**Background**

An operator of parks and sports grounds wants a battery-powered robotic lawn mower. It will own the machines, run them daily and pay for their repairs. The maker is a sheet-metal and machining shop with a small moulding press. It can't mould plastic parts more than 400 mm across, and one fitter builds each machine.

**Goals**

- Sweep at least 1,200 m² an hour on level ground, before passes overlap, in a strip at least 750 mm wide.
- Cut at any height from 30 to 60 mm, set without tools, and follow humps without scalping them.
- Run 11 hours on a charge, at a mean draw of 140 W.
- Climb a 35% slope, and stay put on it without power.
- In a bump at full speed, press with no more than 260 N.
- Stop the blades within 2 s when the stop button is pressed or the machine is lifted.
- Let the operator's own staff change all the blades in 10 minutes with hand tools.

**Constraints**

- Volume: 300 machines a year. Manufacturing cost: €6,000 at most.
- Size: at most 1,350 mm long, 1,100 mm wide for the service gates, and 420 mm high.
- Mass: at most 60 kg, so that two people can load it.
- Protection: IP44. It works outdoors all season, in rain, sun and wet clippings.
- Safety standard: IEC 60335-2-107.
- Charging: the existing stations grip two upright metal posts, 15 mm in diameter and 190 mm apart, with their tops about 380 mm above the ground. They supply 29.4 V and 10 A to packs of 25.9 V nominal.
- Boundary: a buried signal wire marks the edge of each lawn.

**Design reasoning**

**What the lawn asks of the machine**

1. **Load cases.** I size for the full 60 kg.
   - On a 35% slope the pull is 60 × 9.81 × 0.33 = 194 N. On two driven wheels of 154 mm radius that is 15 N m each.
   - One wheel may carry half the machine, 294 N.

**A wide strip that doesn't scalp**

2. **Three blades of 290 mm.** Over a hump of 2 m radius, the ground rises d²/8R under a blade.
   - One 750 mm blade loses 35 mm of its cut, and two of 383 mm lose 9 mm. Three of 290 mm lose 5 mm, if each follows the ground.
   - The outer blades stand 275 mm from the middle, so the strip is 550 + 290 = 840 mm and neighbours overlap by 15 mm.
   - Blades that overlap can't stand in line, so the middle one runs 180 mm ahead. The centres are then 329 mm apart, and guards of 162 mm radius clear each other by about 5 mm.

3. **A motor on each spindle.** One motor with belts would need fewer drivers, but its belts would have to follow three heads that move separately.
   - Each head has a frameless motor of 0.38 N m at 3,000 rpm in a turned aluminium cup.
   - The blades are four-point stars of 2 mm hardened stainless steel, ground on both edges of each point to cut either way round.
   - A moulded PP-GF30 guard has 72 teeth, 7 mm outside the blade tips, with gaps of about 10 mm.

4. **One shaft sets all three heights.** Each head hangs on parallel arms 150 mm long, which keep the blade level.
   - Three actuators would cost more and could disagree. One 12 mm shaft lifts all three heads by their lower arms, yet each head can rise about 13 mm alone over a bump.
   - Heads of about 30 N need 3 × 30 × 0.15 = 13.5 N m without their springs. The gearmotor and M10 screw are rated at 38 N m on the shaft.
   - The thread's lead angle is about 3°, so it holds its height without power.

**Grip and torque on the slope**

5. **Two driven rear wheels, two casters in front.** Four driven wheels would double the drives and scrub the turf in turns. With rear drive, a climb shifts weight onto the driven wheels.

6. **A catalogue gearmotor and one spur pair.** The 28:1 head alone gives 0.32 × 28 = 9 N m, which is too little.
   - A pair of 20 and 70 teeth makes it 98:1, rated at 22 N m after losses, at about 31 rpm or 0.49 m/s.
   - The wheel runs on its own axle in two 6004 bearings, 24 mm apart between centres. The wheel's load alone puts 294 × 84.5 / 24 = 1.0 kN on the outer one. Its static rating of about 5 kN leaves room for the gear's force and side loads.
   - A spring-applied 0.4 N m brake on the motor holds about 39 N m at the wheel, against the 15 needed.

7. **Airless tyres.** The operator pays for punctures, so the tread stands on 33 rubber webs. A moulded ASA dish and a clamping ring carry it across its width.

**Dry electronics, light frame**

8. **A welded aluminium tub.** A casting would need a large tool for 300 a year. I fold 3 mm 5052 sheet into front, floor and rear, and close it with 4 mm side plates that run on as the tail's cheeks.
   - Two 30 mm square tubes carry the nose. A third of the weight on one caster is 196 N. The caster stands 43 mm outside its rail, so that rail takes 1.11 times as much. With the wheel swivelled forward, bending at the tub is 1.11 × 196 N × 561 mm / 2,657 mm³ = 46 MPa. With the 294 N that one wheel may carry it is 69 MPa, and 6063-T6 yields at about 65 MPa beside a weld. The rails need gussets or a thicker wall there, and a fatigue sum.

9. **Four packs lying flat.** The run needs 11 × 140 = 1,540 Wh, and four packs of 15 Ah at 25.9 V hold 1,554 Wh. They lie in two rows with the boards above, which keeps the lid at 304 mm.

10. **Two ways to cut the drives.** The stop button has two contacts, and each opens one of two relays in series. The drivers keep their own supply, so they can still brake the motors by shorting the windings.

**A body that feels a bump**

11. **A formed ASA shell.** It is too large for the moulding press. A 2 mm carbon skin would save about 1.2 kg/m², but hand lay-up doesn't suit the cost aim. Two vacuum-formed halves with 4 mm walls are welded along the spine.

12. **The whole shell is the bumper.** It floats on two rubber bobbins and on boots round the charging posts.
   - It can shift 16 mm, and trips a Hall sensor after about 4 mm. Rubber buffers meet the front lobes about halfway.
   - In a frontal bump, stops on the chassis end the travel before the charging posts take a blow.

**Making**

- Frame: laser-cut and folded 5052 sheet and sawn 6063 tube, TIG welded and powder coated. Inner bend radii equal the sheet thickness.
- Bearing housings, cups and hubs: turned 6061, with related seats cut in one chucking.
- Gears: hobbed C45 with hardened teeth.
- Axles, spindles and pins: turned stainless steel, ground where they fit or run.
- Dishes, tyre rings, guards and caster wheels: injection moulded in sizes the press can take, with draft.
- Tyres, nose caps and mount seats: pressed rubber. The seats take up the scatter of the formed shell.
- Bezel, flap, rain holder, lift cover and domes: printed PA12, with no tool to pay for.
- Bought: motors, packs, display, radio, sensors, switches, bearings, seals and glands.

**Assembly and service**

1. Weld and coat the frame, and fit the Hall sensors.
2. Build each wheel drive on the bench, feed it through the tub's side, lead first, and fix it with six M5 bolts. Then bolt on the wheel.
3. Fit the lift motor and screw, hang the heads, then feed the lift shaft through arms, dogs and levers held in a jig.
4. Fit casters and boundary coils.
5. Fit packs and boards.
6. Run the head cables through M16 glands, with a loop at each head for its travel. Wheel motor leads stay inside the tub. Fit the tail, plug in the remaining leads, the lid's last, and close the lid.
7. Fit the shell's mounts and stops, then the shell, and last the blades and skids.

A wheel comes off with one M8 bolt. A blade comes off with its skid, one M5 screw and four M4 screws. The shell lifts off after two screws, two boots and the aerial's plug.

**Check against the brief**

The rollers, bumper, comb and grip called for below aren't yet in the model that follows, nor are stronger rails, larger packs, thicker tyre webs and room for the heads' full rise; all of them hold up its release.

- Swept area: met, 0.49 × 0.84 × 3,600 = 1,480 m²/h.
- Strip: met on straight runs, 840 mm. In curves tighter than about 6 m radius, the forward middle blade leaves a thin strip for the next pass.
- Cutting height: met, 25 to 70 mm.
- Following humps: missed at a 30 mm cut. The 2 m hump rises 740²/16,000 = 34 mm between wheels and casters, but a head lifts only once its skid, 8 mm under the blade, touches. Each head needs rollers that are adjusted with the cut, and about 34 mm of free rise, where the model still has about 13 mm. At a 60 mm cut that takes the middle guard's deck, 24 mm above its blade, to 118 mm, so the lift's dogs and its hangers, which now end at 114 mm, must make room. An outer guard swings forward as it rises, and would then clear the middle one by only about 1 mm, so the guards need more room too.
- 11 hours: not shown over the packs' life. New packs have 14 Wh to spare, or 1%, which ageing and cold soon take, so they need more capacity; how much has to be worked out. That the mean draw stays at 140 W is to be tested.
- 35% slope: torque is met, 22 N m rated against 15, which leaves 7 for drag in the turf. The holding brake is met, with 39 N m. Grip on wet grass is to be tested, since it needs a friction of about 0.5 with two thirds of the weight on the drive wheels, and more when the machine faces downhill.
- Bump force: missed. Stopping 60 kg from 0.49 m/s takes 7.2 J. A linear spring needs 55 mm to do that at 260 N, and the shell has 16 mm. I expect about 1 kN against a rigid wall. The nose needs a soft bumper across its full width that yields at least 80 mm within 260 N; 150 mm of length is still free. If the drives push it in by 40 mm before a bump sensor stops them, it can still take 260 × (80² − 40²) / (2 × 80) = 7,800 N mm, or 7.8 J; that they stop by then is to be tested.
- Blade stop in 2 s, blade change in 10 minutes and IP44: to be tested.
- Safety standard: not met as drawn, since the blades are open from below. It needs the second comb described below, and then its tests.
- Size: met, about 1,200 × 977 mm, and 379 mm high over the charging posts.
- Mass: about 55 kg without cables, summed over the pieces, so it must be weighed. That is under 60, but the cables, rollers, bumper, comb, grip and the heavier rails, packs and webs must share the 5 kg or so that is left.
- Charging posts and boundary wire: the posts match the station's sizes, and two coils in the nose pick up the wire. Docking and wire following are to be tested.
- Cost: not costed, so the €6,000 isn't shown. Parts, tools and the fitter's hours must be priced before release. The formed shell, catalogue gearmotors and folded frame serve it.

**Weak spots**

- The blades are open from below. At a 70 mm cut the comb's tips stand 62 mm above the ground. The heads' rollers must carry a second comb just above the ground, from one drive wheel round the front to the other, that keeps out the safety standard's probes at every height. It may flatten tall grass, which is to be tested.
- The tyre webs should buckle at about 320 N, against about 180 N at rest and 294 N in the worst load case. This is an estimate to be tested, and it leaves only 9% in that case. The webs must grow from 6 to 7 mm, which raises their buckling load by about 60%.
- Lifting the nose by the shell may bend it up by about 50 mm, also to be tested. The frame needs a lifting grip at the nose, clear of the blades, so that a torn shell can't drop the machine. Its place and shape have to be worked out: behind the hem a hand finds only about 50 mm before the middle guard, and the shell needs 16 mm of that to float.

design.py (build123d, millimetres) builds the pieces and their assembly, and ends with product, the parts list, where each made piece names the folder of its shop programs. Its other words: bodies: what moves as one, the first standing still; joins: how the copies of a body hold; joints: a tree, each at 0 in the pose drawn; stops: copies that meet at the end of a range; loops: pins that close a linkage; couples: gears, screws, belts and cables; followers: pushed along until they touch; rolls: how it runs on the floor; springs: their two ends; cables: drawn only; order: each copy with the way it comes from, and how far; show: about six seconds of the product at work; along: threaded on before the wire is fixed; yearly: how many are made in a year; spec: the ratings, loads, sizes and flows of such a product; drives: what moves each axis. Part 1 of 4:

FILE: design.py
"""Three-blade robotic lawn mower, 1200 x 977 x 379, 55 kg. The origin is on the ground under the rear axle; +x points to the tail, -y to the left."""
import functools
import math

from build123d import *
from build123d.topology.two_d import BRep_Builder


CLEAR = {3: 3.4, 4: 4.5, 5: 5.5, 6: 6.6, 8: 9}  # clearance holes, ISO 273
PITCH = {3: 0.5, 4: 0.7, 5: 0.8, 6: 1, 8: 1.25, 10: 1.5, 12: 1.5, 16: 1.5}
CLINCH_HOLE, STANDOFF_HOLE = {4: 5.4, 5: 6.4}, {3: 4.2, 4: 7.1}  # for self-clinching nuts and standoffs
TAPPING_PILOT = 3.4
BEARINGS = {"698": (8, 11.5, 19, 6), "608": (8, 12.5, 22, 7), "6001": (12, 17.1, 28, 8), "6004": (20, 27, 42, 12)}  # bore, inner ring, outside, width
E_CLIPS = {8: (6, 12, 0.7), 12: (9, 18.5, 1.1)}  # DIN 6799 by shaft: groove, outside, thickness
SHAFT_CLIP = (19, 2.6, 1.2, 1.3)  # DIN 471 on a shaft of 20: groove, width of its back, thickness, groove width
BORE_CLIPS = {28: (29.4, 1.2, 1.3), 42: (44.5, 1.75, 1.85)}  # DIN 472 by bore: groove, thickness, groove width
RUN = 0.05  # off a shaft that runs in a bush
PLAY, SIDE_PLAY = 0.2, 0.5  # along a pivot: between machined faces, and between welded or bent ones
PRESS, PRESS_PLASTIC = 0.02, 0.08  # off a seat that a bearing is pressed into
GROUND_FIT = 0.005  # on a ground seat that a bearing is pressed onto, k5
SEAL_CORD, SEAL_DEPTH, SEAL_GROOVE = 2, 1.5, 2.65  # all O-rings, squeezed by a quarter
GLUE = 0.2  # on a printed hole that a pin is glued into
DRAFT = 1
CENTRE_HOLE = 2.2  # deep, 60 degrees
MAGNET_D, MAGNET_H = 6, 3
SENSOR_D, SENSOR_L, SENSOR_GAP = 8, 50, 3

# ---------------------------------------------------------------- shell
WALL, HEM, ARCH_R, DECK_Z = 4, 62, 165, 354
ROOT_GAP = 0.2  # between the halves, filled by the weld
TAIL_EDGE, TAIL_CORNER_R = [(205, 0), (190, 190), (146, 234), (130, 390)], 15  # an arc through the first two, then straight
CAP_WALL, CAP_INNER_Y = 3, 152
CAP_EDGE = [(-950, HEM), (-796, HEM), (-815, 162), (-885, 192), (-950, 192)]  # seen from the side
BUMP_TRAVEL = 16  # the shell floats on two boots and two bobbins
STOP_X, STOP_TOP, STOP_D = -190, 352, 40
STOP_TRAVEL, STOP_BODY = 4, 30
STOP_WINDOW = STOP_BODY + 2 * (BUMP_TRAVEL + 1)
POST_X, POST_Y, POST_D, POST_TOP, POST_RING_D, POST_WINDOW = 70, 95, 15, 379, 70, 56
POST_SUNK, POST_SHANK, POST_END, POST_THREAD, POST_TAP, POST_HOLE, INSULATOR_T, LUG_T = 10, 12, 284, 15, 12, 16, 4, 1
POST_WASHER_T, POST_SPRING_T, POST_NUT_T = 2.5, 0.5, 6
POST_SEAL, PILLAR_SEAL = POST_D - 2 * SEAL_DEPTH, 19  # the O-rings' bores
PILLAR_D, PILLAR_NECK, PILLAR_BARB, PILLAR_TOP = 35, 23, 31, 336
BOOT_L, BOOT_WALL, BOOT_FLOOR, BOOT_DRAIN, BOOT_LIP = 30, 1.5, 3, 4, 4
BOOT_BORE = POST_D + 2 * (BUMP_TRAVEL + 2)
DOME_X, DOME_Y, DOME_Z, DOME_D, DOME_H = -432, 93, 308, 35, 10
DOME_SLOPE, DOME_UPHILL = 13, 59  # the shell's slope there, and its bearing from +x
DOME_WINDOW, DOME_SOCKET, DOME_FLOOR, DOME_CAP = 14, 12, 2.5, 11
LIMITER = (6.2, 8)  # bore and outside of the sleeves that bear an M6 screw's force in printed plastic
FIN_X, FIN_Z, FIN_SLOPE, AERIAL_WINDOW = -612, 296, 16, 12
FIN = [(-16, 0, 51, 25), (-4, 0, 49, 22), (4, 4, 43, 16), (11, 14, 32, 9), (17, 28, 18, 4.5), (24, 36, 9, 3.2), (32, 40, 4, 2.5)]  # height, centre, half length, half width
FIN_FOOT = (2, 51, 26, 2)  # centre, half length, half width, thickness
AERIAL = (24, 10, 4)
BOBBIN_D, BOBBIN_H, BOBBIN_TAP, BOBBIN_STUD = 25, 40, 8, 12  # rubber mounts under the domes
SEAT_D, SEAT_PEG, MOUNT_SLEEVE = 30, (10.5, 5, 4), 20  # the peg: from the axis, across, long
MOUNT_T, MOUNT_W, MOUNT_EYE, BUMP_Y = 5, 40, 62, 50  # the bar on the bobbins
LIMIT_Y, LIMIT_SLEEVE, LIMIT_DISC = 155, (14, 34), (56, 4)  # the posts on the bridge that end its travel
LIMIT_SPACER = 12  # between a post's two discs
BUFFER, BUFFER_STUD, BUFFER_X = (30, 40), 14, -850  # rubber buffers behind the lobes, met after half the travel
COUPLER_Y, COUPLER_D = 25, 6.35  # the aerial's lead unplugs on the bridge

# ---------------------------------------------------------------- chassis
SHEET, PLATE = 3, 6
TUB_Y, SIDE_T, WELD_LAND = 178, 4, 4
SIDE_Y = TUB_Y + SIDE_T
TUB_FRONT, TUB_FLOOR, TUB_TOP = -235, 78, 295
TUB = [(TUB_FRONT, TUB_TOP), (TUB_FRONT, TUB_FLOOR), (135, TUB_FLOOR), (178, 180), (128, TUB_TOP)]
RIM_T, RIM_W, LID_GASKET, LID_GAP = 4, 20, 3, 2
RIM_X = (TUB_FRONT + SHEET, TUB[-1][0] - SHEET)
LID_Z = TUB_TOP + RIM_T + LID_GAP
LID_TOP = LID_Z + SHEET
LID_SCREW_OUT = 12
LID_SCREWS = [(RIM_X[0] - LID_SCREW_OUT + i * (RIM_X[1] - RIM_X[0] + 2 * LID_SCREW_OUT) / 4, j * (TUB_Y + LID_SCREW_OUT) / 2)
              for i in range(5) for j in range(-2, 3) if i in (0, 4) or abs(j) == 2]
GLAND_Z, GLAND_PITCH = 250, 42
FRONT_GLANDS = [(k * GLAND_PITCH, d) for k, d in zip(range(-3, 4), (16, 16, 16, 16, 12, 16, 16))]  # y, thread
BEAM, BEAM_WALL, BEAM_X, BEAM_Z, BEAM_HALF = 40, 3, -696, 170, 330
BEAM_REAR, BEAM_TOP = BEAM_X + BEAM / 2, BEAM_Z + BEAM / 2
RAIL, RAIL_END = 30, -90
RAIL_Y, RAIL_TOP = SIDE_Y + RAIL / 2, BEAM_TOP + RAIL
BRIDGE_W, BRIDGE_TOP, BRIDGE_FOOT, BRIDGE_HALF = 64, 245, 184, 172
MOUNT_Z = BRIDGE_TOP + BOBBIN_H
MOUNT_TOP = MOUNT_Z + MOUNT_T
CLIPS_X = (-340, -540)

# ---------------------------------------------------------------- tail
BAR_X, BAR_Z, BAR_D = 224, 199, 22
CHEEK = [(195, 180, 6), (254, 180, 4), (252, 221, 10), (236, 247, 10), (183, 343, 8), (152, 343, 6), (152, TUB_TOP)]
BUMPER_T, BUMPER_SCREW = 12, (205, 226)
SLEEVE_D = 12  # in the bumper, bears the tail screw's force
BUMPER = [(186, 178, 4), (260, 178, 4), (257, 222, 8), (244, 238, 6), (226, 243, 60), (204, 256, 60), (186, 274, 2)]
RAIN_T, RAIN_TOP, RAIN_PINS, RAIN_PIN_L, RAIN_GLAND = 12, 234, (222, 232), 16, (112, 20)
GRIP_D, GRIP_L = 25, 300  # a sleeve on the bar senses the hand that lifts the tail
# The display panel on the tub's sloping rear wall: x across, y up the slope, z outward
PANEL = Plane(((TUB[3][0] + TUB[4][0]) / 2, 0, (TUB[3][1] + TUB[4][1]) / 2), x_dir=(0, 1, 0), z_dir=(TUB[4][1] - TUB[3][1], 0, TUB[3][0] - TUB[4][0]))
DISPLAY, DISPLAY_WINDOW, DISPLAY_Y, DISPLAY_PAD, DISPLAY_PORT = (106, 68, 7), (97, 56), -4, 3, 20
BEZEL_W, BEZEL_LOW, BEZEL_HIGH, BEZEL_T, BEZEL_POCKET = 146, -49, 50, 12, 9
BEZEL_SCREWS = [(x, y) for x in (-64, 64) for y in (-34, 24)]
HINGE_Y, HINGE_Z, HINGE_LUG, HINGE_PIN, FLAP_T, HEEL = 40, 17, 10, (3, 20), 3, (9, 3)
FLAP_OPEN = 90 + math.degrees(math.asin((HINGE_Z - BEZEL_T) / math.hypot(*HEEL)) - math.atan2(HEEL[1], HEEL[0]))
HINGE_GAP, CATCH_Y, CATCH_SUNK = 1.6, -44, 0.15  # an O-ring is squeezed at each end of the flap's barrel; two magnets hold its lip
PAD_MARGIN = 4.5  # the display's gasket runs on under the bezel
KEY_AT, KEY_HOLE, VENT_AT = (-104, 0), 16.2, (112, -20)
SWITCH_AT, SWITCH_D, SWITCH_FLATS, SWITCH_L, SWITCH_TURN = (-144, 0), 19, 16, 30, 90  # the main switch

# ---------------------------------------------------------------- wheel drives: z runs outward from the tub's side, x toward the motor
AXLE_Z = 154
MODULE, GEAR_TEETH, PINION_TEETH, BACKLASH, PRESSURE_ANGLE = 1.5, 70, 20, 0.1, 20
CENTRES = MODULE * (GEAR_TEETH + PINION_TEETH) / 2
GEARMOTOR_D, GEARMOTOR_L, GEARMOTOR_PILOT, GEARMOTOR_PCD, GEARMOTOR_SHAFT, GEARMOTOR_WINDOW = 52, 160, 32, 40, 12, 56
GEAR_HEAD_L, BRAKE_L = 60, 26
MOTOR_LEAD, MOTOR_LEAD_BEND = 12, 28  # the lead leaves the motor's rear end, off its axis, so that it goes through the window first
CASE_R, CASE_END_R, CASE_WALL, CASE_GASKET, CASE_Z, CASE_FLOOR, CASE_TOP = 68, 44, 11, 1, PLATE + 0.8, 29, 36
PLATE_SEAL, PLATE_GROOVE = 60, 3  # round the motor's window
PINION_Z, PINION_HUB, PINION_SCREW_Z = (6, 13, 28), 22, 9.5  # hub, teeth, end
GEAR_Z, GEAR_HUB, GEAR_WINDOWS = (14, 27, 34), 26, (6, 62, 24)  # teeth, hub, end; count, circle, size
CARRIER_SPIGOT, CARRIER_FLANGE, CARRIER_PCD, CARRIER_BODY, CARRIER_Z = 50, 76, 64, 52, (30, 45, 78)  # spigot, flange, end
AXLE_BEARINGS, AXLE_SEAL, AXLE_SEAT, AXLE_TAP = (34, 58), (25, 35, 7), 17, 17
HUB_Z = (80, 107)
KEYS = {"gear": (5, 16, 24.5), "hub": (5, 20, 93), "pinion": (4, 16, 18), "blade": (4, 14, 11)}  # DIN 6885: width, length, place
KEY_DEPTH = {4: (2.5, 1.8), 5: (3, 2.3)}  # in the shaft, in the hub
END_WASHER = (8.4, 24, 2)


def polar(r, angle, x=0):
    return x + r * math.cos(math.radians(angle)), r * math.sin(math.radians(angle))


def circle_of(d, count, start=0, x=0):
    return [polar(d / 2, start + k * 360 / count, x) for k in range(count)]


CASE_BOLTS = [polar(CASE_R - CASE_WALL / 2, a) for a in (80, 150, 210, 280)] + [polar(CASE_END_R - CASE_WALL / 2, a, CENTRES) for a in (-45, 45)]
CASE_DOWELS = [polar(CASE_R - CASE_WALL / 2, 180), polar(CASE_END_R - CASE_WALL / 2, 0, CENTRES)]
CASE_SCREWS = [polar(CASE_R - CASE_WALL / 2, a) for a in (115, 245)]
CASE_DOWEL, CASE_DOWEL_DEPTH, CASE_TAP = (5, 16), 10, 12
GEARMOTOR_SCREWS = circle_of(GEARMOTOR_PCD, 4, 45, CENTRES)
CARRIER_SCREWS = circle_of(CARRIER_PCD, 6)

# ---------------------------------------------------------------- drive wheels: z runs outward from the hub's outer face
TYRE_R, TYRE_Z, TYRE_FLAT_R = AXLE_Z, (-21, 56), 137
TYRE_WALL, TYRE_WEBS, TYRE_WEB_T = 5, 33, 6
LUGS, LUG_W, LUG_H = 44, 12, 5
RIM_R, DISH_R, DISH_WALL, DISH_CONE, DISH_HOLE, DISH_RIBS = 111, 103, 3, (3, 47), 25, 18
BARREL_Z, HUB_FACE, BOSS_D, BOSS_SUNK, BOSS_WALL = 17, -5, 9, 3, 2.4
TYRE_FLANGE, CLAMP_T, CLAMP_R, CLAMP_SQUEEZE = 4, 3, (86, 104), 0.4
HUB_PCD = 70
TYRE_SCREWS, HUB_SCREWS = circle_of(190, 12), circle_of(HUB_PCD, 6, 30)
TYRE_STRETCH = 0.979  # its bore against the dish's barrel
HUB_FLANGE, HUB_BOSS, HUB_FLANGE_T = 86, 34, 7

# ---------------------------------------------------------------- cutter heads: z runs up from the blade's underside
CUT_LOW, CUT_HIGH, CUT, OVERRUN = 25, 70, 48, 3  # the hard stops lie OVERRUN beyond the working heights
BLADE_D, BLADE_T, BLADE_ARM, BLADE_KINK, BLADE_TIP, BLADE_ROOT_R, BEVEL, BEVEL_LAND, BEVEL_END = 290, 2, 24, 70, 4, 15, 25, 0.3, 50
HEAD_Y, HEAD_REACH = 275, 90
BLADE_SCREWS, BLADE_HUB_D, BLADE_HUB_TOP, BLADE_HUB_SCREW_Z, BLADE_HUB_TAP = circle_of(26, 4, 45), 36, 20, KEYS["blade"][2], 8
SPINDLE_D, SPINDLE_END, SPINDLE_TAP, ROTOR_SEAT = 12, 0.5, 13.5, 14
SKID_D, SKID_H, SKID_WINDOW, SKID_SINK = 44, 8, 8.5, 11.4
CUP_D, CUP_NOSE, CUP_Z, CUP_BORE, CUP_STEP, CUP_FLOOR = 72, 36, (21, 27, 110), 60, 56, 41  # nose, foot, mouth
CUP_SCREWS, CAP_SCREWS, CUP_TAP, CAP_TAP = circle_of(56, 4), circle_of(66, 4, 45), 8, 8
STACK_Z, ROTOR_D, SPINDLE_SEAL, SPINDLE_BEARINGS = (50, 90), 30, (16, 24, 5), (29, 104)
CAP_Z, CAP_GLAND, CAP_SEAL, CAP_SEAL_Z = (102, 116), 19, CUP_BORE - 2 * SEAL_DEPTH, 106
SPINDLE_TOP, WAVE_WASHER, WAVE_GAP = SPINDLE_BEARINGS[1] + BEARINGS["698"][3], (14, 18.5, 0.2), 1
CRADLE_Y, CRADLE_Z, CRADLE_FLANGE, CRADLE_END, EAR_END = 43, CUP_Z[1] - SHEET, 18, 42, 15
GUARD_R, GUARD_T, GUARD_NOSE, GUARD_RINGS, GUARD_RIBS, GUARD_RIB = 162, 3, 200, (33, 60, 105), 12, (2.4, 13)  # the ribs: thick, deep
GUARD_TEETH, GUARD_TOOTH_R, GUARD_TOOTH_T, GUARD_TOOTH_TIP = 72, 152, 4, 6
GUARD_SCREWS = [(x, y) for x in (-34, 34) for y in (-28, 28)]

# ---------------------------------------------------------------- lift: three sprung parallelograms rest on one shaft
PIVOT_X, PIVOT_Z, ARM_L, ARM_H, ARM_T, ARM_GAP, ARM_R, ARM_WEB = -650, 128, 150, 25, 4, 50, 12, 18
PIVOT_D, PIN_D, BUSH_FLANGE = 12, 8, {8: 15, 12: 20}
ARM_IN = CRADLE_Y + SIDE_PLAY + 1
ARM_OUT = ARM_IN + ARM_T
CLIP_Y, SPRING_Y, PIN_ENDS, HOOK_GROOVE = ARM_OUT + SIDE_PLAY, 58, (-53, 62), (2, 1)
LIFT, LIFT_STOPS = ([math.degrees(math.asin((z - CUT) / ARM_L)) for z in (CUT_LOW - over, CUT_HIGH + over)] for over in (0, OVERRUN))
FLOAT, DOG_T, DOG_REACH, DOG_PIN, CROSS_PIN = 5, 10, 36, (8, 16), (5, 24)
DOG_PINS = [(DOG_REACH, -(ARM_H + DOG_PIN[0]) / 2), tuple(Vector(DOG_REACH, (ARM_H + DOG_PIN[0]) / 2).rotate(Axis.Z, FLOAT))[:2]]
SPRING = {"wire": 1.8, "outer": 16, "active_coils": 38, "free_length": 99}  # over its hooks
HOOKS = [d / 2 - HOOK_GROOVE[1] + SPRING["wire"] for d in (PIVOT_D, PIN_D)]  # how far they reach past the pins' axes
SPRING_L = math.hypot(ARM_L, ARM_GAP) + sum(HOOKS)
HEADS = [("left", -HEAD_Y, -1, 1), ("middle", 0, -1, -1), ("right", HEAD_Y, 1, 1)]  # y, the spring's side, the blade behind or ahead of its pins
SHAFT_HALF = HEAD_Y - PIN_ENDS[0]
SHAFT_BUSH, SHAFT_HANGERS = 18, [(0, 1), (1, -1), (2, -1)]  # head, side: three hangers bear the shaft, the others clear it
HANGER_LIP, LEAD_IN = 10, 0.8
DOGS_Y = [y - side * (CLIP_Y + SIDE_PLAY + DOG_T / 2) for _, y, side, _ in HEADS]
LEVER_Y, LEVER_L, LEVER_W, NUT_D, NUT_L, NUT_JOURNAL = -145, 80, 22, 18, 24, 10
LEVERS_Y = [LEVER_Y + s * (NUT_L / 2 + PLAY + DOG_T / 2) for s in (-1, 1)]
NUT_TRAVEL = [-LEVER_L * math.tan(math.radians(a)) for a in LIFT_STOPS[::-1]]
# The screw's z runs forward from the face of its gearmotor
LEAD_D, LEAD_Z, LEAD_BEARING, LEAD_COLLAR, LEAD_SCREW_Z, LEAD_SOCKET = 10, (7, 104), 25, 44, 17, 15
LIFT_MOTOR_X = PIVOT_X + NUT_TRAVEL[1] + NUT_D / 2 + LEAD_COLLAR
LIFT_MOTOR_D, LIFT_MOTOR_L, LIFT_MOTOR_SHAFT, LIFT_MOTOR_BOSS = 37, 90, 6, 12
LIFT_MOTOR_SCREWS, THRUST_SCREWS = circle_of(31, 4, 45), circle_of(45, 3, 30)
THRUST_FLANGE, THRUST_BODY, THRUST_Z = 54, 36, (11, 37)
HOME_DROP = 40  # the home sensor under the screw; it trips at a cut of about 30, well before the lower stop
COVER_ROOM, COVER_WALL, COVER_Z, COVER_BOSS, COVER_FLAT = (47, 24), 2, (16, 107), 22, 17

# ---------------------------------------------------------------- casters
CASTER_X, CASTER_Y, CASTER_R, TRAIL, CASTER_DROP = -770, 240, 55, 30, 10
CASTER_W, CASTER_HUB_W, CASTER_HUB_D, CASTER_RIM_R, CASTER_WALL, CASTER_RIBS = 36, 40, 28, 49, 3, 6
WASHER_T = 1.6
FORK_IN, FORK_TOP, FORK_X, CROWN_T = CASTER_HUB_W / 2 + WASHER_T, 120, (-20, 22), 6
STEM_COLLAR, STEM_SPIGOT, STEM_TOP, SWIVEL_BEARINGS = 23, 18, 189, (132, 162)
STEM_SPRING, STEM_SPRING_L = {"wire": 1.6, "outer": 27, "active_coils": 2.5, "free_length": 28}, SWIVEL_BEARINGS[0] - FORK_TOP
CASTER_PLATE_T, CASTER_PLATE_W = 10, 84
CASTER_PLATE_Z = BEAM_Z - BEAM / 2 - CASTER_PLATE_T
SWIVEL_BODY, SWIVEL_FLANGE, SWIVEL_Z, SWIVEL_SCREWS = 50, 76, (128, 177), circle_of(63, 3, 180)
COIL, COIL_AT, COIL_PITCH = (22, 44, 30), (50, 24), 56  # from the caster, outward

# ---------------------------------------------------------------- packs and boards
PACK, PACK_ROWS, SIDE_PAD = (116, 146, 76), (-165, -40), (40, 12)
PAD, PAD_T, PAD_GAP, PACK_TRAY_T, PACK_LIP, STRAP_T, STRAP_W = (40, 286), 3, 2, 1.5, 18, 2, 40
STUD_Y, TRAY_Y, SPACER_L = 159, 167, 100
STUDS = [(x, y) for x in PACK_ROWS for y in (-STUD_Y, STUD_Y)]
STRAP_Z = TUB_FLOOR + SHEET + PACK_TRAY_T
PACK_Z = STRAP_Z + PAD_GAP
TRAY_X, TRAY_T, TRAY_LIP, TRAY_Z = (-225, 25), 2, 14, STRAP_Z + STRAP_T + SPACER_L
BOARD_T, BOARD_Z, BOARD_EDGE = 1.6, TRAY_Z + 8, 4
DRIVER, MAIN, RADIO = (100, 58), (120, 190), (70, 50)
DRIVERS_AT = [(-165, k * 61) for k in range(-2, 3)]
MAIN_AT, RADIO_AT = (-48, 0), (-48, 128)
PACK_OUTLET = (16, 24, 12)
# Where the keyed plugs stand on the boards
DRIVER_PLUGS = {"motor": (-38, 0), "feed": (39, 0)}
MAIN_PLUGS = {**{f"pack {k + 1}": (49, y) for k, y in enumerate((-45, 45, -73, 73))}, "left post": (49, -18), "right post": (49, 18), **{f"driver {k + 3}": (-40, k * 30) for k in range(-2, 3)},
              **{f"{side} {name}": (x, s * 88) for side, s in (("left", -1), ("right", 1)) for name, x in (("lift", -38), ("coil", -24), ("bump", -10))},
              "home": (4, -88), "lift motor": (26, -88), "rain": (4, 88), "radio": (26, 88), "stop": (-20, 0), "display": (14, 68), "key": (14, -68),
              "grip": (14, 78), "main switch": (24, 6), "left brake": (-54, -76), "right brake": (-41, -76)}


def board_holes(size, at=(0, 0)):
    rows = (-1, 0, 1) if size[1] > 150 else (-1, 1)
    return [(at[0] + i * (size[0] / 2 - BOARD_EDGE), at[1] + j * (size[1] / 2 - BOARD_EDGE)) for i in (-1, 1) for j in rows]


STANDOFFS = [p for size, at in [*((DRIVER, at) for at in DRIVERS_AT), (MAIN, MAIN_AT), (RADIO, RADIO_AT)] for p in board_holes(size, at)]

# ---------------------------------------------------------------- shell lines
# The right half of the shell as its styling lines, (x, y, z) from the forming tool's base at the nose to its base behind the tail.
# Stations: 0 base, 1-2 nose, 3-8 body, 9-12 stop well and mudguard front, 13-17 mudguard and tail, 18-19 run-off behind the trim.
SPINE = [(-846, 0, 40), (-840, 0, 105), (-831, 0, 171), (-785, 0, 223), (-712, 0, 265), (-610, 0, 299), (-510, 0, 323), (-415, 0, 341), (-325, 0, 349), (-258, 0, 351),
         (-234, 0, 328), (-150, 0, 330), (-120, 0, 357), (-60, 0, 358), (0, 0, 359), (66, 0, 360), (128, 0, 361), (180, 0, 362), (222, 0, 362), (262, 0, 40)]
HOLLOW = [(-838, 45, 40), (-831, 44, 105), (-822, 42, 164), (-775, 46, 192), (-700, 50, 226), (-610, 55, 268), (-510, 58, 291), (-415, 60, 303), (-325, 58, 318), (-258, 52, 331),
          (-234, 44, 328), (-162, 40, 330), (-124, 38, 351), (-60, 35, 353), (0, 32, 354), (66, 32, 355), (128, 32, 356), (180, 32, 357), (222, 32, 357), (262, 35, 40)]
WELL_RIM = [(-833, 66, 40), (-826, 65, 105), (-816, 63, 165), (-772, 68, 194), (-700, 74, 230), (-610, 79, 272), (-510, 82, 296), (-415, 84, 308), (-325, 82, 322), (-258, 74, 332),
            (-234, 68, 335), (-158, 66, 344), (-118, 64, 348), (-60, 62, 352), (0, 60, DECK_Z), (66, 60, DECK_Z), (128, 60, DECK_Z), (180, 60, 355), (221, 60, 356), (261, 70, 40)]
WING = [(-827, 87, 40), (-820, 85, 105), (-809, 83, 167), (-768, 97, 200), (-700, 119, 238), (-610, 132, 281), (-510, 140, 306), (-415, 145, 320), (-325, 146, 330), (-258, 146, 336),
        (-226, 146, 339), (-152, 144, 346), (-112, 142, 349), (-60, 135, 352), (0, 130, DECK_Z), (66, 130, DECK_Z), (128, 130, DECK_Z), (178, 128, 357), (217, 126, 358), (259, 125, 40)]
DECK_EDGE = [(-822, 104, 40), (-813, 103, 105), (-802, 101, 170), (-764, 126, 208), (-703, 162, 248), (-610, 185, 291), (-510, 197, 317), (-415, 204, 331), (-325, 207, 337), (-258, 208, 341),
             (-220, 207, 343), (-148, 204, 347), (-108, 200, 350), (-60, 195, 352), (0, 192, 355), (66, 190, 358), (128, 187, 362), (174, 182, 365), (210, 176, 365), (256, 175, 40)]
FACET = [(-820, 116, 40), (-810, 117, 105), (-800, 115, 168), (-765, 140, 206), (-704, 175, 247), (-610, 198, 288), (-510, 213, 311), (-415, 224, 321), (-325, 229, 324), (-258, 232, 327),
         (-214, 233, 328), (-141, 233, 331), (-104, 222, 337), (-60, 211, 341), (0, 208, 346), (66, 211, 342), (128, 209, 348), (174, 204, 353), (210, 200, 352), (254, 210, 40)]
VALLEY = [(-824, 128, 40), (-814, 131, 105), (-803, 133, 166), (-768, 155, 206), (-705, 189, 249), (-610, 212, 286), (-510, 229, 304), (-415, 244, 311), (-325, 251, 312), (-258, 255, 313),
          (-208, 258, 313), (-135, 259, 314), (-100, 243, 321), (-60, 226, 327), (0, 222, 332), (65, 222, 322), (125, 225, 281), (168, 228, 226), (212, 230, 170), (251, 240, 40)]
CROWN_IN = [(-898, 172, 40), (-888, 179, 108), (-860, 186, 182), (-805, 206, 250), (-712, 234, 295), (-610, 254, 317), (-510, 271, 327), (-415, 283, 329), (-325, 286, 326), (-258, 284, 323),
            (-206, 280, 321), (-137, 270, 314), (-106, 278, 310), (-62, 266, 324), (0, 263, 332), (65, 263, 321), (125, 266, 280), (168, 268, 224), (210, 268, 166), (248, 264, 40)]
CROWN_OUT = [(-929, 240, 40), (-922, 241, 110), (-886, 245, 188), (-812, 275, 250), (-712, 300, 290), (-610, 313, 315), (-510, 325, 327), (-415, 330, 330), (-325, 323, 327), (-258, 312, 324),
             (-206, 302, 322), (-140, 280, 312), (-114, 313, 297), (-64, 306, 322), (0, 304, 332), (65, 304, 320), (125, 306, 279), (168, 308, 222), (208, 306, 163), (245, 285, 40)]
SHOULDER = [(-900, 302, 40), (-890, 300, 105), (-846, 309, 153), (-785, 333, 182), (-700, 359, 212), (-610, 377, 245), (-510, 386, 278), (-415, 380, 306), (-325, 363, 320), (-258, 344, 323),
            (-206, 325, 322), (-143, 291, 308), (-123, 343, 283), (-66, 345, 319), (0, 345, 332), (65, 345, 319), (125, 347, 278), (166, 351, 218), (204, 345, 160), (241, 303, 40)]
FLANK = [(-870, 329, 40), (-854, 331, 92), (-812, 341, 122), (-762, 360, 150), (-695, 381, 186), (-610, 397, 216), (-510, 406, 238), (-415, 403, 251), (-325, 388, 259), (-258, 364, 260),
         (-215, 345, 258), (-174, 323, 256), (-158, 351, 240), (-74, 356, 250), (0, 355, 250), (66, 353, 245), (126, 353, 220), (166, 355, 180), (200, 353, 132), (236, 318, 40)]
UPPER_ROOT = [(-845, 345, 40), (-826, 348, 80), (-790, 357, 104), (-750, 372, 130), (-692, 390, 166), (-610, 406, 190), (-510, 415, 202), (-415, 414, 205), (-325, 400, 205), (-258, 378, 203),
              (-224, 362, 200), (-197, 345, 198), (-174, 354, 197), (-78, 360, 197), (0, 358, 197), (66, 358, 193), (124, 358, 175), (164, 359, 145), (197, 358, 108), (231, 329, 40)]
UPPER_LEDGE = [(-833, 352, 40), (-815, 354, 73), (-783, 362, 94), (-746, 376, 117), (-691, 394, 152), (-610, 415, 179), (-510, 431, 193), (-415, 436, 197), (-325, 425, 197), (-258, 401, 194),
               (-225, 384, 190), (-199, 364, 186), (-177, 357, 182), (-80, 361, 182), (0, 360, 182), (66, 360, 178), (123, 360, 158), (163, 361, 130), (195, 360, 96), (227, 336, 40)]
LOWER_ROOT = [(-814, 362, 40), (-798, 364, 61), (-770, 372, 72), (-738, 384, 82), (-690, 401, 93), (-610, 423, 107), (-510, 445, 119), (-415, 454, 123), (-325, 440, 121), (-258, 412, 115),
              (-225, 393, 110), (-200, 373, 108), (-179, 365, 108), (-84, 367, 110), (0, 367, 110), (66, 367, 110), (121, 366, 104), (161, 365, 92), (191, 363, 72), (220, 346, 40)]
LOWER_LEDGE = [(-804, 367, 40), (-789, 369, 55), (-763, 377, 62), (-734, 388, 70), (-689, 406, 80), (-610, 433, 97), (-510, 467, 110), (-415, 479, 115), (-325, 463, 112), (-258, 428, 105),
               (-225, 400, 98), (-200, 376, 94), (-179, 367, 94), (-85, 369, 95), (0, 369, 95), (66, 369, 95), (120, 368, 90), (160, 367, 80), (189, 365, 63), (215, 351, 40)]
SKIRT = [(-784, 376, 40), (-768, 382, 40), (-746, 390, 40), (-722, 399, 40), (-686, 413, 40), (-610, 441, 40), (-510, 479, 40), (-415, 493, 40), (-325, 476, 40), (-258, 437, 40),
         (-225, 407, 40), (-201, 383, 40), (-180, 373, 40), (-88, 375, 40), (0, 375, 40), (66, 375, 40), (118, 374, 40), (157, 372, 40), (184, 369, 40), (205, 361, 40)]
LINES = [SPINE, HOLLOW, WELL_RIM, WING, DECK_EDGE, FACET, VALLEY, CROWN_IN, CROWN_OUT, SHOULDER, FLANK, UPPER_ROOT, UPPER_LEDGE, LOWER_ROOT, LOWER_LEDGE, SKIRT]
# Creases along the lines: (line, first station, last station, width of the rounding)
CREASES = [(SPINE, 2, 9, 11), (SPINE, 12, 18, 11), (HOLLOW, 3, 11, 14), (WELL_RIM, 10, 11, 14), (DECK_EDGE, 3, 18, 13), (FACET, 14, 18, 14), (VALLEY, 0, 10, 22), (VALLEY, 12, 18, 20),
           (SHOULDER, 7, 10, 16), (SHOULDER, 12, 18, 20), (UPPER_ROOT, 4, 11, 12), (UPPER_LEDGE, 4, 11, 12), (LOWER_ROOT, 4, 11, 12), (LOWER_LEDGE, 4, 11, 12)]
# Creases across them: (station, first line, last line, width of the rounding)
FOLDS = [(2, 0, 5, 16), (9, 0, 0, 14), (10, 0, 0, 14), (11, 0, 1, 16), (12, 0, 1, 16), (11, 6, 11, 16), (12, 9, 15, 18), (18, 0, 5, 24)]
TOOL_BASE = SKIRT[0][2]
SKIN_TOLERANCE = 0.06


def between(points, widths):
    """Two more points in each span of a curve that is smooth, but for a corner wherever a width is given."""
    spans = [b - a for a, b in zip(points, points[1:])]
    ways = [s.normalized() for s in spans]
    out = [points[0]]
    for k, span in enumerate(spans):
        ends = []
        for i, j in ((k, k - 1), (k + 1, k + 1)):
            smooth = 0 <= j < len(spans) and not widths[i]
            way = (ways[k] * spans[j].length + ways[j] * span.length).normalized() if smooth else ways[k]
            ends.append((way * span.length - span, min(widths[i] / span.length or 1, 1 / 3)))
        for t in (ends[0][1], 1 - ends[1][1]):
            out.append(points[k] + span * t + (ends[0][0] * (1 - t) - ends[1][0] * t) * (t * (1 - t)))
        out.append(points[k + 1])
    return out


def eased(points, steps):
    """(Point, tangent) at so many steps in each span of the cubic B-spline of these points: its corners are rounded, its ends stay."""
    p, out = [points[0] * 2 - points[1], *points, points[-1] * 2 - points[-2]], []
    for a, b, c, d in zip(p, p[1:], p[2:], p[3:]):
        start, way, bend, twist = (a + b * 4 + c) / 6, (c - a) / 2, a - b * 2 + c, d - a + (b - c) * 3
        out += [(start + (way + (bend + twist * (t / 3)) * (t / 2)) * t, way + (bend + twist * (t / 2)) * t) for t in (k / steps for k in range(steps))]
    return out + [(points[-1], points[-1] - points[-2])]


@functools.cache
def sections():
    """The right half's sections from spine to skirt, three to a station: points with their outward normals."""
    rows = []
    for k in range(len(SPINE)):
        half = [Vector(line[k]) for line in LINES]
        widths = [next((w for crease, a, b, w in CREASES if crease is line and a <= k <= b), 0) for line in LINES]
        rows.append(between([Vector(v.X, -v.Y, v.Z) for v in half[2:0:-1]] + half, widths[2:0:-1] + widths)[5:])
    columns = []
    for i, column in enumerate(zip(*rows)):
        widths = [next((w for station, a, b, w in FOLDS if station == k and a <= round(abs(i - 1) / 3) <= b), 0) for k in range(len(SPINE))]
        columns.append(eased(between(column, widths), 1))
    ribs = []
    for row in zip(*columns):
        across, along = (eased(values, 3)[3:] for values in zip(*row))
        ribs.append([(p, way.cross(side).normalized()) for (p, side), (way, _) in zip(across, along)])
    for end, inward in ((0, 1), (-1, -2)):  # the two corners on the base take their neighbour's normal
        ribs[end][-10:] = [(p, ribs[inward][-11][1]) for p, _ in ribs[end][-10:]]
    return ribs


@functools.cache
def surface(lift):
    """The right half's outer surface, moved outward by lift: narrow faces lofted between fore-and-aft curves."""
    curves = []
    for curve in zip(*sections()):
        points = [Vector((p + n * lift).X, (p + n * lift).Y, TOOL_BASE) if p.Z < TOOL_BASE + 1e-6 else p + n * lift for p, n in curve]
        curves.append(Wire([Edge.make_spline(points, parameters=list(range(len(points))))]))
    return Shell([Shell.make_loft(curves[k:k + 4]).face() for k in range(0, len(curves) - 1, 3)])


def borders(lift):
    """Where that surface meets the middle plane, and where it stands on the tool's base."""
    edges = surface(lift).edges()
    return [e for e in edges if abs(e.center().Y) < 0.01], [e for e in edges if e.center().Z < TOOL_BASE + 0.01]


def spine_ends(lift):
    return sorted((Vector(v) for v in borders(lift)[0][0].vertices()), key=lambda v: v.X)


def mound(lift):
    """The solid under that surface."""
    sill = Edge.make_line(*spine_ends(lift))
    return Solid(Shell([*surface(lift).faces(), *(Face(Wire([*border, sill])) for border in borders(lift))])).fix()


def skin(outer, inner):
    """The wall between two such surfaces."""
    sills = [Edge.make_line(a, b) for a, b in zip(spine_ends(outer), spine_ends(inner))]
    rims = [Face(Wire([*a, *b, *sills])) for a, b in zip(borders(outer), borders(inner))]
    return Solid(Shell([*surface(outer).faces(), *surface(inner).faces(), *rims])).fix()


def coarse(shape, tolerance=SKIN_TOLERANCE):
    """A formed skin holds 0.5 at best, so its model is kept light: its corners are eased by tolerance, which sets its precision."""
    for corner in shape.vertices():
        BRep_Builder().UpdateVertex(corner.wrapped, (Vector(corner) + Vector(-2, math.copysign(3, corner.Y) * (abs(corner.Y) > 1), 3).normalized() * tolerance).to_pnt(), 1.2 * tolerance)
    return shape


# ---------------------------------------------------------------- sketches
def outline(points, plane=Plane.XY):
    """A polygon through (x, y) or (x, y, corner radius)."""
    with BuildSketch() as sketch:
        area = sum(a[0] * b[1] - a[1] * b[0] for a, b in zip(points, [*points[1:], points[0]]))
        Polygon(*(p[:2] for p in points[::1 if area > 0 else -1]), align=None)
        for p in points:
            if len(p) > 2 and p[2]:
                fillet(sketch.vertices().sort_by_distance((*p[:2], 0))[0], p[2])
    return plane * sketch.sketch


def half_section(*points):
    """Half the section of a round piece, through (diameter, z) or (diameter, z, chamfer)."""
    corners, out = [Vector(p[0] / 2, p[1]) for p in points], []
    for k, (p, corner) in enumerate(zip(points, corners)):
        sides = (corners[k - 1], corners[(k + 1) % len(points)]) if len(p) > 2 else ()
        out += [corner + (side - corner).normalized() * p[2] for side in sides] or [corner]
    return outline([(v.X, v.Y) for v in out], Plane.XZ)


def strip(points, t, plane):
    """The section of sheet t thick that lies left of the line through points, bent to an inner radius of t."""
    p = [Vector(q) for q in points]
    left = [Vector(0, 0, 1).cross(b - a).normalized() for a, b in zip(p, p[1:])]
    near, far = [(p[0], 0)], [(p[0] + left[0] * t, 0)]
    for corner, a, b in zip(p[1:], left, left[1:]):
        turns_left = a.cross(b).Z > 0
        near.append((corner, 2 * t if turns_left else t))
        far.append((corner + (a + b) * (t / (1 + a.dot(b))), t if turns_left else 2 * t))
    return outline([(v.X, v.Y, r) for v, r in [*near, (p[-1], 0), (p[-1] + left[-1] * t, 0), *far[::-1]]], plane)


def pear(r1, r2, apart):
    """Two circles on the x axis, and their common tangents."""
    angle = math.degrees(math.acos((r1 - r2) / apart))
    with BuildSketch() as sketch:
        with BuildLine():
            big = ThreePointArc(polar(r1, angle), (-r1, 0), polar(r1, -angle))
            small = ThreePointArc(polar(r2, -angle, apart), (apart + r2, 0), polar(r2, angle, apart))
            Line(big @ 1, small @ 0)
            Line(small @ 1, big @ 0)
        make_face()
    return sketch.sketch


def spots(places, d, plane=Plane.XY):
    """Round holes to extrude."""
    with BuildSketch(plane) as sketch:
        with Locations(*places):
            Circle(d / 2)
    return sketch.sketch


def flatted(d, flats, at=(0, 0), plane=Plane.XY):
    """A circle with two flats, which keeps a switch from turning in its panel."""
    with BuildSketch(plane) as sketch:
        with Locations(at):
            Circle(d / 2)
            Rectangle(flats, d + 1, mode=Mode.INTERSECT)
    return sketch.sketch


def toothed(teeth):
    """An involute spur gear with a tooth on +x."""
    pitch_r, angle = MODULE * teeth / 2, math.radians(PRESSURE_ANGLE)
    base, root, tip = pitch_r * math.cos(angle), pitch_r - 1.25 * MODULE, pitch_r + MODULE
    involute = lambda a: math.tan(a) - a
    half = lambda r: math.degrees((math.pi * MODULE / 2 - BACKLASH) / (2 * pitch_r) + involute(angle) - involute(math.acos(min(base / r, 1))))
    radii = [max(base, root), (max(base, root) + tip) / 2, tip]
    with BuildLine() as tooth:
        for side in (-1, 1):
            ThreePointArc(*(polar(r, side * half(r)) for r in radii))
            if base > root:
                Line(polar(root, side * half(root)), polar(base, side * half(base)))
        ThreePointArc(polar(tip, -half(tip)), (tip, 0), polar(tip, half(tip)))
        ThreePointArc(polar(root, half(root)), polar(root, 180 / teeth), polar(root, 360 / teeth - half(root)))
    return Face(Wire([edge.rotate(Axis.Z, k * 360 / teeth) for k in range(teeth) for edge in tooth.edges()]))


def keyed_bore(d, key):
    """A hub's bore with its keyway on +x, DIN 6885."""
    with BuildSketch() as sketch:
        Circle(d / 2)
        Rectangle(d / 2 + KEY_DEPTH[key][1], key, align=(Align.MIN, Align.CENTER))
    return sketch.sketch


def key_seat(d, key):
    """The floor of a key's seat on the +x side of a shaft along z."""
    width, length, z = KEYS[key]
    with BuildSketch(Plane.YZ.offset(d / 2 - KEY_DEPTH[width][0])) as sketch:
        with Locations((0, z)):
            SlotOverall(length, width, rotation=90)
    return sketch.sketch


def drill_depth(m, depth):
    """How deep the full diameter of the tap drill goes under a blind thread."""
    return depth + 2.5 * PITCH[m]


def blind(d, depth, m=0):
    """A drilled hole, or one tapped M m, that goes down from z = 0 and ends in the drill's point."""
    core, end = (m - PITCH[m], drill_depth(m, depth)) if m else (d, depth)
    steps = [(m, 0), (m, -depth), (core, -depth)] if m else [(d, 0)]
    with BuildPart() as hole:
        revolve(half_section((0, 0), *steps, (core, -end), (0, -end - 0.3 * core)), Axis.Z)
    return hole.part


def tapped(m, depth):
    return blind(m, depth, m)


def groove(d, root, z, width):
    """The four corners of a groove, for half_section, z rising."""
    return (d, z), (root, z), (root, z + width), (d, z + width)


def clip_groove(d, z, way=1):
    """The groove of an E-clip that bears at z and lies on the side way of it."""
    root, _, t = E_CLIPS[round(d)]
    return groove(d, root, z if way > 0 else z - t - 0.05, t + 0.05)


def seat_of(bearing, z, first):
    """A bore for half_section, z rising: the circlip's groove under the first bearing, up to the shoulder at z."""
    bore = BEARINGS[bearing][2] - PRESS
    root, _, width = BORE_CLIPS[round(bore)]
    return *groove(bore, root, first - width, width), (bore, z)


def below(z):
    """Looks up at a face from underneath, for blind holes."""
    return Location((0, 0, z), (180, 0, 0))


LEAN = math.tan(math.radians(DRAFT))


# ---------------------------------------------------------------- shell
def shell_windows():
    return [(STOP_X, 0, STOP_WINDOW), (FIN_X, 0, AERIAL_WINDOW), (POST_X, POST_Y, POST_WINDOW), (DOME_X, DOME_Y, DOME_WINDOW)]


def tail_cut():
    """What is trimmed off behind the tail, seen from above."""
    with BuildSketch() as sketch:
        with BuildLine():
            arc = ThreePointArc((TAIL_EDGE[1][0], -TAIL_EDGE[1][1]), *TAIL_EDGE[:2])
            Polyline(*TAIL_EDGE[1:], (400, TAIL_EDGE[-1][1]), (400, -TAIL_EDGE[1][1]), arc @ 0)
        make_face()
        fillet(sketch.vertices().sort_by_distance((*TAIL_EDGE[2], 0))[0], TAIL_CORNER_R)
    return sketch.sketch


@functools.cache
def make_right_shell():
    with BuildPart() as shell:
        add(skin(0, -WALL))
        with BuildSketch(Plane.XZ):  # wheel arch and hem
            with Locations((0, AXLE_Z)):
                Circle(ARCH_R)
            with Locations((-ARCH_R, AXLE_Z)):
                Rectangle(600, 200, align=(Align.MIN, Align.MAX))
            with Locations((0, HEM)):
                Rectangle(2200, 100, align=(Align.CENTER, Align.MAX))
        extrude(amount=600, both=True, mode=Mode.SUBTRACT)
        with BuildSketch():  # tail edge and windows
            add(tail_cut())
            for x, y, d in shell_windows():
                with Locations((x, y)):
                    Circle(d / 2)
        extrude(amount=400, mode=Mode.SUBTRACT)
    return coarse(shell.part)


def make_left_shell():
    right = make_right_shell().solid()
    with BuildPart() as shell:
        mirror(right, Plane.XZ)
    return shell.part


def cap_region():
    with BuildPart() as region:
        extrude(outline(CAP_EDGE, Plane.XZ.offset(-CAP_INNER_Y)), 300, dir=(0, 1, 0))
    return region.part


@functools.cache
def make_right_nose_cap():
    """The rubber bumper on a lobe."""
    with BuildPart() as cap:
        add(skin(CAP_WALL, 0))
        add(cap_region(), mode=Mode.INTERSECT)
    return coarse(cap.part)


def make_left_nose_cap():
    right = make_right_nose_cap().solid()
    with BuildPart() as cap:
        mirror(right, Plane.XZ)
    return cap.part


def fin_saddle(half=45):
    """The bonnet's ridge under the fin."""
    with BuildPart() as saddle:
        extrude(outline([(-half, 1.2 - 0.58 * half), (0, 1.2, 8), (half, 1.2 - 0.58 * half)], Plane.YZ), 2 * half, both=True)
    return saddle.part


def fin_room():
    """The aerial's pocket."""
    with BuildPart() as room:
        with BuildSketch(Plane.XY.offset(AERIAL[2] + 2)):
            with Locations((8, 0)):
                RectangleRounded(AERIAL[0] + 26, AERIAL[1] + 2, 4)
        extrude(amount=-20, taper=-10)
    return room.part


def make_fin():
    """A pod with a slim blade, on a foot that follows the ridge."""
    centre, long, wide, t = FIN_FOOT
    with BuildPart() as fin:
        with BuildSketch(Plane.XY.offset(FIN[0][0])):
            with Locations((centre, 0)):
                Ellipse(long, wide)
        extrude(amount=25)
        add(Pos(0, 0, t) * fin_saddle(), mode=Mode.INTERSECT)
        for z, x, a, b in FIN:
            with BuildSketch(Plane.XY.offset(z)):
                with Locations((x, 0)):
                    Ellipse(a, b)
        loft()
        add([fin_saddle(), fin_room()], mode=Mode.SUBTRACT)
    return fin.part


DOME_SEAT = MOUNT_TOP + MOUNT_SLEEVE - DOME_Z


def make_dome():
    """A hard washer that clamps the shell on its seat. It lies on the shell's slope, which rises toward +x; the screw is upright."""
    with BuildPart() as dome:
        with BuildSketch(Plane.XZ.rotated((0, -DOME_SLOPE, 0))):
            with BuildLine():
                RadiusArc((DOME_D / 2, 0), (0, DOME_H), -(DOME_H ** 2 + DOME_D ** 2 / 4) / (2 * DOME_H))
                Polyline((0, DOME_H), (0, 0), (DOME_D / 2, 0))
            make_face()
        revolve(axis=Axis((0, 0, 0), Vector(0, 0, 1).rotate(Axis.Y, -DOME_SLOPE)))
        with Locations((0, 0, DOME_H + 2)):
            CounterBoreHole((LIMITER[1] + PLAY) / 2, (DOME_CAP - PRESS_PLASTIC) / 2, DOME_H + 2 - DOME_SEAT - DOME_FLOOR)
        extrude(spots([(0, 0)], DOME_SOCKET, Plane.XY.offset(DOME_SEAT)), -DOME_H, mode=Mode.SUBTRACT)
    return dome.part


def make_mount_seat():
    """A rubber wedge between mount bar and shell, which takes up the formed wall's scatter; its peg clocks it."""
    high, (reach, d, long) = DOME_Z - WALL - MOUNT_TOP, SEAT_PEG
    with BuildPart() as seat:
        Cylinder(SEAT_D / 2, 2 * high, align=(Align.CENTER, Align.CENTER, Align.MIN))
        split(bisect_by=Plane((0, 0, high), z_dir=Vector(0, 0, 1).rotate(Axis.Y, -DOME_SLOPE)), keep=Keep.BOTTOM)
        Hole(DOME_SOCKET / 2)
        extrude(spots([(reach, 0)], d), -long)
    return seat.part


def make_mount_bar():
    """Floats on the bobbins with the shell. It carries the bump sensors' magnets, and its eyes meet the limit posts."""
    peg = polar(SEAT_PEG[0], DOME_UPHILL)
    with BuildPart() as bar:
        with BuildSketch() as plan:
            Rectangle(MOUNT_W, 2 * LIMIT_Y)
            with Locations((0, -LIMIT_Y), (0, LIMIT_Y)):
                Circle(MOUNT_EYE / 2)
            fillet(plan.vertices().filter_by(lambda v: abs(abs(v.X) - MOUNT_W / 2) < 0.01), 20)
        extrude(amount=MOUNT_T)
        for x, y, d in ((0, LIMIT_Y, LIMIT_SLEEVE[0] + 2 * BUMP_TRAVEL), (0, DOME_Y, CLEAR[6]), (peg[0], DOME_Y + peg[1], SEAT_PEG[1] + PLAY), (0, BUMP_Y, MAGNET_D + 0.1)):
            with Locations((x, -y), (x, y)):
                Hole(d / 2)
    return bar.part


def make_limit_disc():
    """One lies over each eye of the mount bar and one under it, so that the shell can't be pulled up, nor pressed down on the bump sensors."""
    with BuildPart() as disc:
        extrude(spots([(0, 0)], LIMIT_DISC[0]), LIMIT_DISC[1])
        Hole(8.4 / 2)
    return disc.part


def make_post_ring():
    """A grommet in the deck (z = 0) on a thin boot, which lets the shell shift in a bump; its drained floor snaps under the pillar's barb."""
    boot, low, lip = BOOT_BORE + 2 * BOOT_WALL, -BOOT_L - BOOT_FLOOR, -WALL - BOOT_LIP
    with BuildPart() as ring:
        revolve(half_section((PILLAR_NECK, low, 1), (boot - 1, low, 1), (boot, lip), (POST_RING_D - 4, lip, 1), (POST_RING_D - 4, -WALL), (POST_WINDOW, -WALL), (POST_WINDOW, 0), (POST_RING_D, 0),
                             (POST_RING_D, 2.5, 1.5), (BOOT_BORE, 2.5, 1), (BOOT_BORE - 1, -BOOT_L), (PILLAR_NECK, -BOOT_L)), Axis.Z)
        with Locations(*circle_of((PILLAR_D + BOOT_BORE) / 2, 3)):
            Hole(BOOT_DRAIN / 2)
    return ring.part


def make_pillar():
    """Insulates a charging post and carries the shell's tail; an O-ring lies in its foot."""
    neck, top, recess, bore = DECK_Z - LID_TOP - BOOT_L - BOOT_FLOOR, PILLAR_TOP - LID_TOP, PILLAR_SEAL + 2 * SEAL_CORD, POST_SHANK + PLAY
    with BuildPart() as pillar:
        revolve(half_section((bore, SEAL_DEPTH), (recess, SEAL_DEPTH), (recess, 0), (PILLAR_D, 0, 0.5), (PILLAR_D, neck), (PILLAR_NECK, neck), (PILLAR_NECK, neck + BOOT_FLOOR), (PILLAR_BARB, neck + BOOT_FLOOR),
                             (PILLAR_BARB, neck + BOOT_FLOOR + 2), (PILLAR_NECK - 2, top), (POST_D, top, 0.8), (POST_D, top - POST_SUNK), (bore, top - POST_SUNK)), Axis.Z)
    return pillar.part


def make_charging_post():
    """Its foot is sunk in the pillar, with an O-ring. Its shank runs on through the lid, and the lug is screwed on its end, so that no plastic lies in the current's joint."""
    d, top, end = POST_D - 0.1, POST_TOP - PILLAR_TOP, POST_END - PILLAR_TOP
    with BuildPart() as post:
        revolve(half_section((0, end), (POST_SHANK, end, 0.9), (POST_SHANK, -POST_SUNK), (d, -POST_SUNK, 0.2), *groove(d, POST_SEAL, -(POST_SUNK + SEAL_GROOVE) / 2, SEAL_GROOVE), (d, top, 1), (0, top)), Axis.Z)
        with Locations(below(end)):
            add(tapped(6, POST_TAP), mode=Mode.SUBTRACT)
    return post.part


def make_post_insulator():
    """Its spigot centres the post's shank in the lid."""
    bore = POST_SHANK + PLAY
    with BuildPart() as bush:
        revolve(half_section((bore, -INSULATOR_T), (28, -INSULATOR_T, 0.5), (28, 0), (POST_HOLE - 0.3, 0), (POST_HOLE - 0.3, SHEET - 0.2, 0.5), (bore, SHEET - 0.2)), Axis.Z)
    return bush.part


# ---------------------------------------------------------------- chassis
def make_tub():
    """Front, floor and rear of the sealed housing."""
    with BuildPart() as tub:
        extrude(strip(TUB, SHEET, Plane.XZ), TUB_Y, both=True)
        for y, d in FRONT_GLANDS:
            extrude(spots([(y, GLAND_Z)], d + 0.3, Plane.YZ.offset(TUB_FRONT)), SHEET, mode=Mode.SUBTRACT)
        extrude(spots(STUDS, 5, Plane.XY.offset(TUB_FLOOR)), SHEET, mode=Mode.SUBTRACT)
        for places, d in ((BEZEL_SCREWS, CLINCH_HOLE[4]), ([(0, DISPLAY_Y)], DISPLAY_PORT), ([KEY_AT], KEY_HOLE), ([RAIN_GLAND, VENT_AT], 12.3)):
            extrude(spots(places, d, PANEL), -SHEET, mode=Mode.SUBTRACT)
        extrude(flatted(SWITCH_D + 0.3, SWITCH_FLATS + 0.3, SWITCH_AT, PANEL), -SHEET, mode=Mode.SUBTRACT)
    return tub.part

def make_side_plate():
    """Closes the tub and runs on as the tail's cheek; flat, with y upward."""
    front, low = TUB_FRONT - WELD_LAND, TUB_FLOOR - WELD_LAND
    with BuildPart() as plate:
        extrude(outline([(front, TUB_TOP), (front, low, 8), (TUB[2][0] + WELD_LAND, low, 8), *CHEEK]), SIDE_T)
        with Locations((0, AXLE_Z)):
            with Locations((CENTRES, 0)):
                Hole(GEARMOTOR_WINDOW / 2)
            with Locations(*CASE_BOLTS):
                Hole(CLINCH_HOLE[5] / 2)
        with Locations((BAR_X, BAR_Z)):
            Hole(CLEAR[8] / 2)
        with Locations(BUMPER_SCREW):
            Hole(CLEAR[4] / 2)
    return plate.part


def rim_outline(out, radius):
    """The tub's mouth, grown by out."""
    return outline([(x, y, radius) for x, y in ((RIM_X[0] - out, -TUB_Y - out), (RIM_X[1] + out, -TUB_Y - out), (RIM_X[1] + out, TUB_Y + out), (RIM_X[0] - out, TUB_Y + out))])


def make_rim():
    with BuildPart() as rim:
        extrude(rim_outline(RIM_W, 8), RIM_T)
        extrude(rim_outline(0, 3), RIM_T, mode=Mode.SUBTRACT)
        with Locations(*LID_SCREWS):
            Hole(STANDOFF_HOLE[4] / 2)
    return rim.part


def make_lid_gasket():
    """Closed-cell EPDM; the lid is screwed down on standoffs, which leave two thirds of it."""
    with BuildPart() as gasket:
        extrude(rim_outline(RIM_W - 1, 7), LID_GASKET)
        extrude(rim_outline(1, 4), LID_GASKET, mode=Mode.SUBTRACT)
        with Locations(*LID_SCREWS):
            Hole((STANDOFF_HOLE[4] + 0.4) / 2)
    return gasket.part


def make_lid():
    with BuildPart() as lid:
        extrude(rim_outline(RIM_W, 8), SHEET)
        with Locations(*LID_SCREWS):
            Hole(CLEAR[4] / 2)
        with Locations((POST_X, -POST_Y), (POST_X, POST_Y)):
            Hole(POST_HOLE / 2)
        with Locations((STOP_X, 0)):
            Hole(22.3 / 2)  # IEC 60947-5-1 panel hole
    return lid.part


RAIL_L = RAIL_END - BEAM_X + BEAM / 2


def box_tube(size, length):
    with BuildPart() as tube:
        with BuildSketch():
            Rectangle(size, size)
            Rectangle(size - 2 * BEAM_WALL, size - 2 * BEAM_WALL, mode=Mode.SUBTRACT)
        extrude(amount=length)
    return tube.part


def make_rail():
    return box_tube(RAIL, RAIL_L)


def make_beam():
    return box_tube(BEAM, 2 * BEAM_HALF)


def make_bridge():
    """Spans the rails and carries the shell's front mounts, the bump sensors and the limit posts."""
    half = [(RAIL_Y + RAIL / 2 - 4, 0), (BRIDGE_FOOT, 0), (BRIDGE_HALF, BRIDGE_TOP - RAIL_TOP - SIDE_T)]
    with BuildPart() as bridge:
        extrude(strip([*((-y, z) for y, z in half), *half[::-1]], SIDE_T, Plane.YZ), BRIDGE_W / 2, both=True)
        for y, d in ((DOME_Y, CLEAR[6]), (BUMP_Y, SENSOR_D + 0.4), (LIMIT_Y, 8.4)):
            with Locations((0, -y), (0, y)):
                Hole(d / 2)
        with Locations((0, COUPLER_Y)):
            Hole(CLEAR[6] / 2)
    return bridge.part


def make_hanger():
    """Flat, about the lift shaft, with y upward; its lip hooks over the beam."""
    front, rear, lip = BEAM_REAR - PIVOT_X, ARM_R + 2, BEAM_TOP - PIVOT_Z
    with BuildPart() as hanger:
        extrude(outline([(front, -rear, 12), (rear, -rear, 12), (rear, lip + PLATE, 12), (front - HANGER_LIP, lip + PLATE, 3), (front - HANGER_LIP, lip), (front, lip)]), PLATE)
        Hole(SHAFT_BUSH / 2)
        with Locations((0, ARM_GAP)):
            Hole((PIVOT_D + PLAY) / 2)
    return hanger.part


def make_caster_plate():
    """Its tongue carries a nose buffer."""
    half, rear, nose = CASTER_PLATE_W / 2, BEAM_REAR - 8 - CASTER_X, BUFFER_X - CASTER_X
    with BuildPart() as plate:
        extrude(outline([(nose, -BUFFER[0] / 2 - 2, 2), (-half / 2, -half, 40), (rear, -half, 3), (rear, half, 3), (-half / 2, half, 40), (nose, BUFFER[0] / 2 + 2, 2)]), CASTER_PLATE_T)
        Hole((SWIVEL_BODY + 0.4) / 2)
        with Locations(*SWIVEL_SCREWS):
            Hole(5 / 2)
        with Locations(Location((nose, 0, CASTER_PLATE_T / 2), (0, -90, 0))):
            add(tapped(6, BUFFER_STUD + 2), mode=Mode.SUBTRACT)
    return plate.part


COIL_SCREWS = [(COIL_AT[0], COIL_AT[1] + s * COIL_PITCH / 2) for s in (-1, 1)]


def make_front_bracket():
    """Lies on a rail's end; holds a lift sensor over the caster's stem, and a boundary coil beside it."""
    rear, out, rail = BEAM_REAR - 8 - CASTER_X, COIL_SCREWS[1][1] + 8, SIDE_Y + 4 - CASTER_Y
    with BuildPart() as bracket:
        extrude(outline([(-14, -16, 10), (COIL_AT[0], rail, 8), (rear, rail, 3), (rear, 0, 20), (COIL_AT[0] + 14, out, 8), (COIL_AT[0] - 10, out, 8), (-14, 16, 10)]), SIDE_T)
        Hole((SENSOR_D + 0.4) / 2)
        with Locations(*COIL_SCREWS):
            Hole(4 / 2)
    return bracket.part


HOME_AT = (LEVER_Y - LEVERS_Y[1], -HOME_DROP)


def make_motor_bracket():
    """Flat, about the lift screw: x points to the left rail, y upward. It is welded to the rail's side and underside."""
    rail, under, low = SIDE_Y + LEVER_Y, BEAM_TOP - PIVOT_Z - LEVER_L, -HOME_DROP - 13
    with BuildPart() as bracket:
        extrude(outline([(rail, 22, 2), (14, 30, 10), (-31, 30, 16), (-31, low, 10), (rail, low, 20), (rail + 24, under - 12, 4), (rail + 24, under), (rail, under)]), PLATE)
        Hole(LIFT_MOTOR_BOSS / 2)
        with Locations((0, 0, PLATE)):
            with Locations(*LIFT_MOTOR_SCREWS):
                CounterSinkHole(CLEAR[3] / 2, 6.8 / 2, counter_sink_angle=90)
        with Locations(*THRUST_SCREWS):
            Hole(4 / 2)
        with Locations(HOME_AT):
            Hole((SENSOR_D + 0.4) / 2)
    return bracket.part


# ---------------------------------------------------------------- tail
BAR_TAP = 16
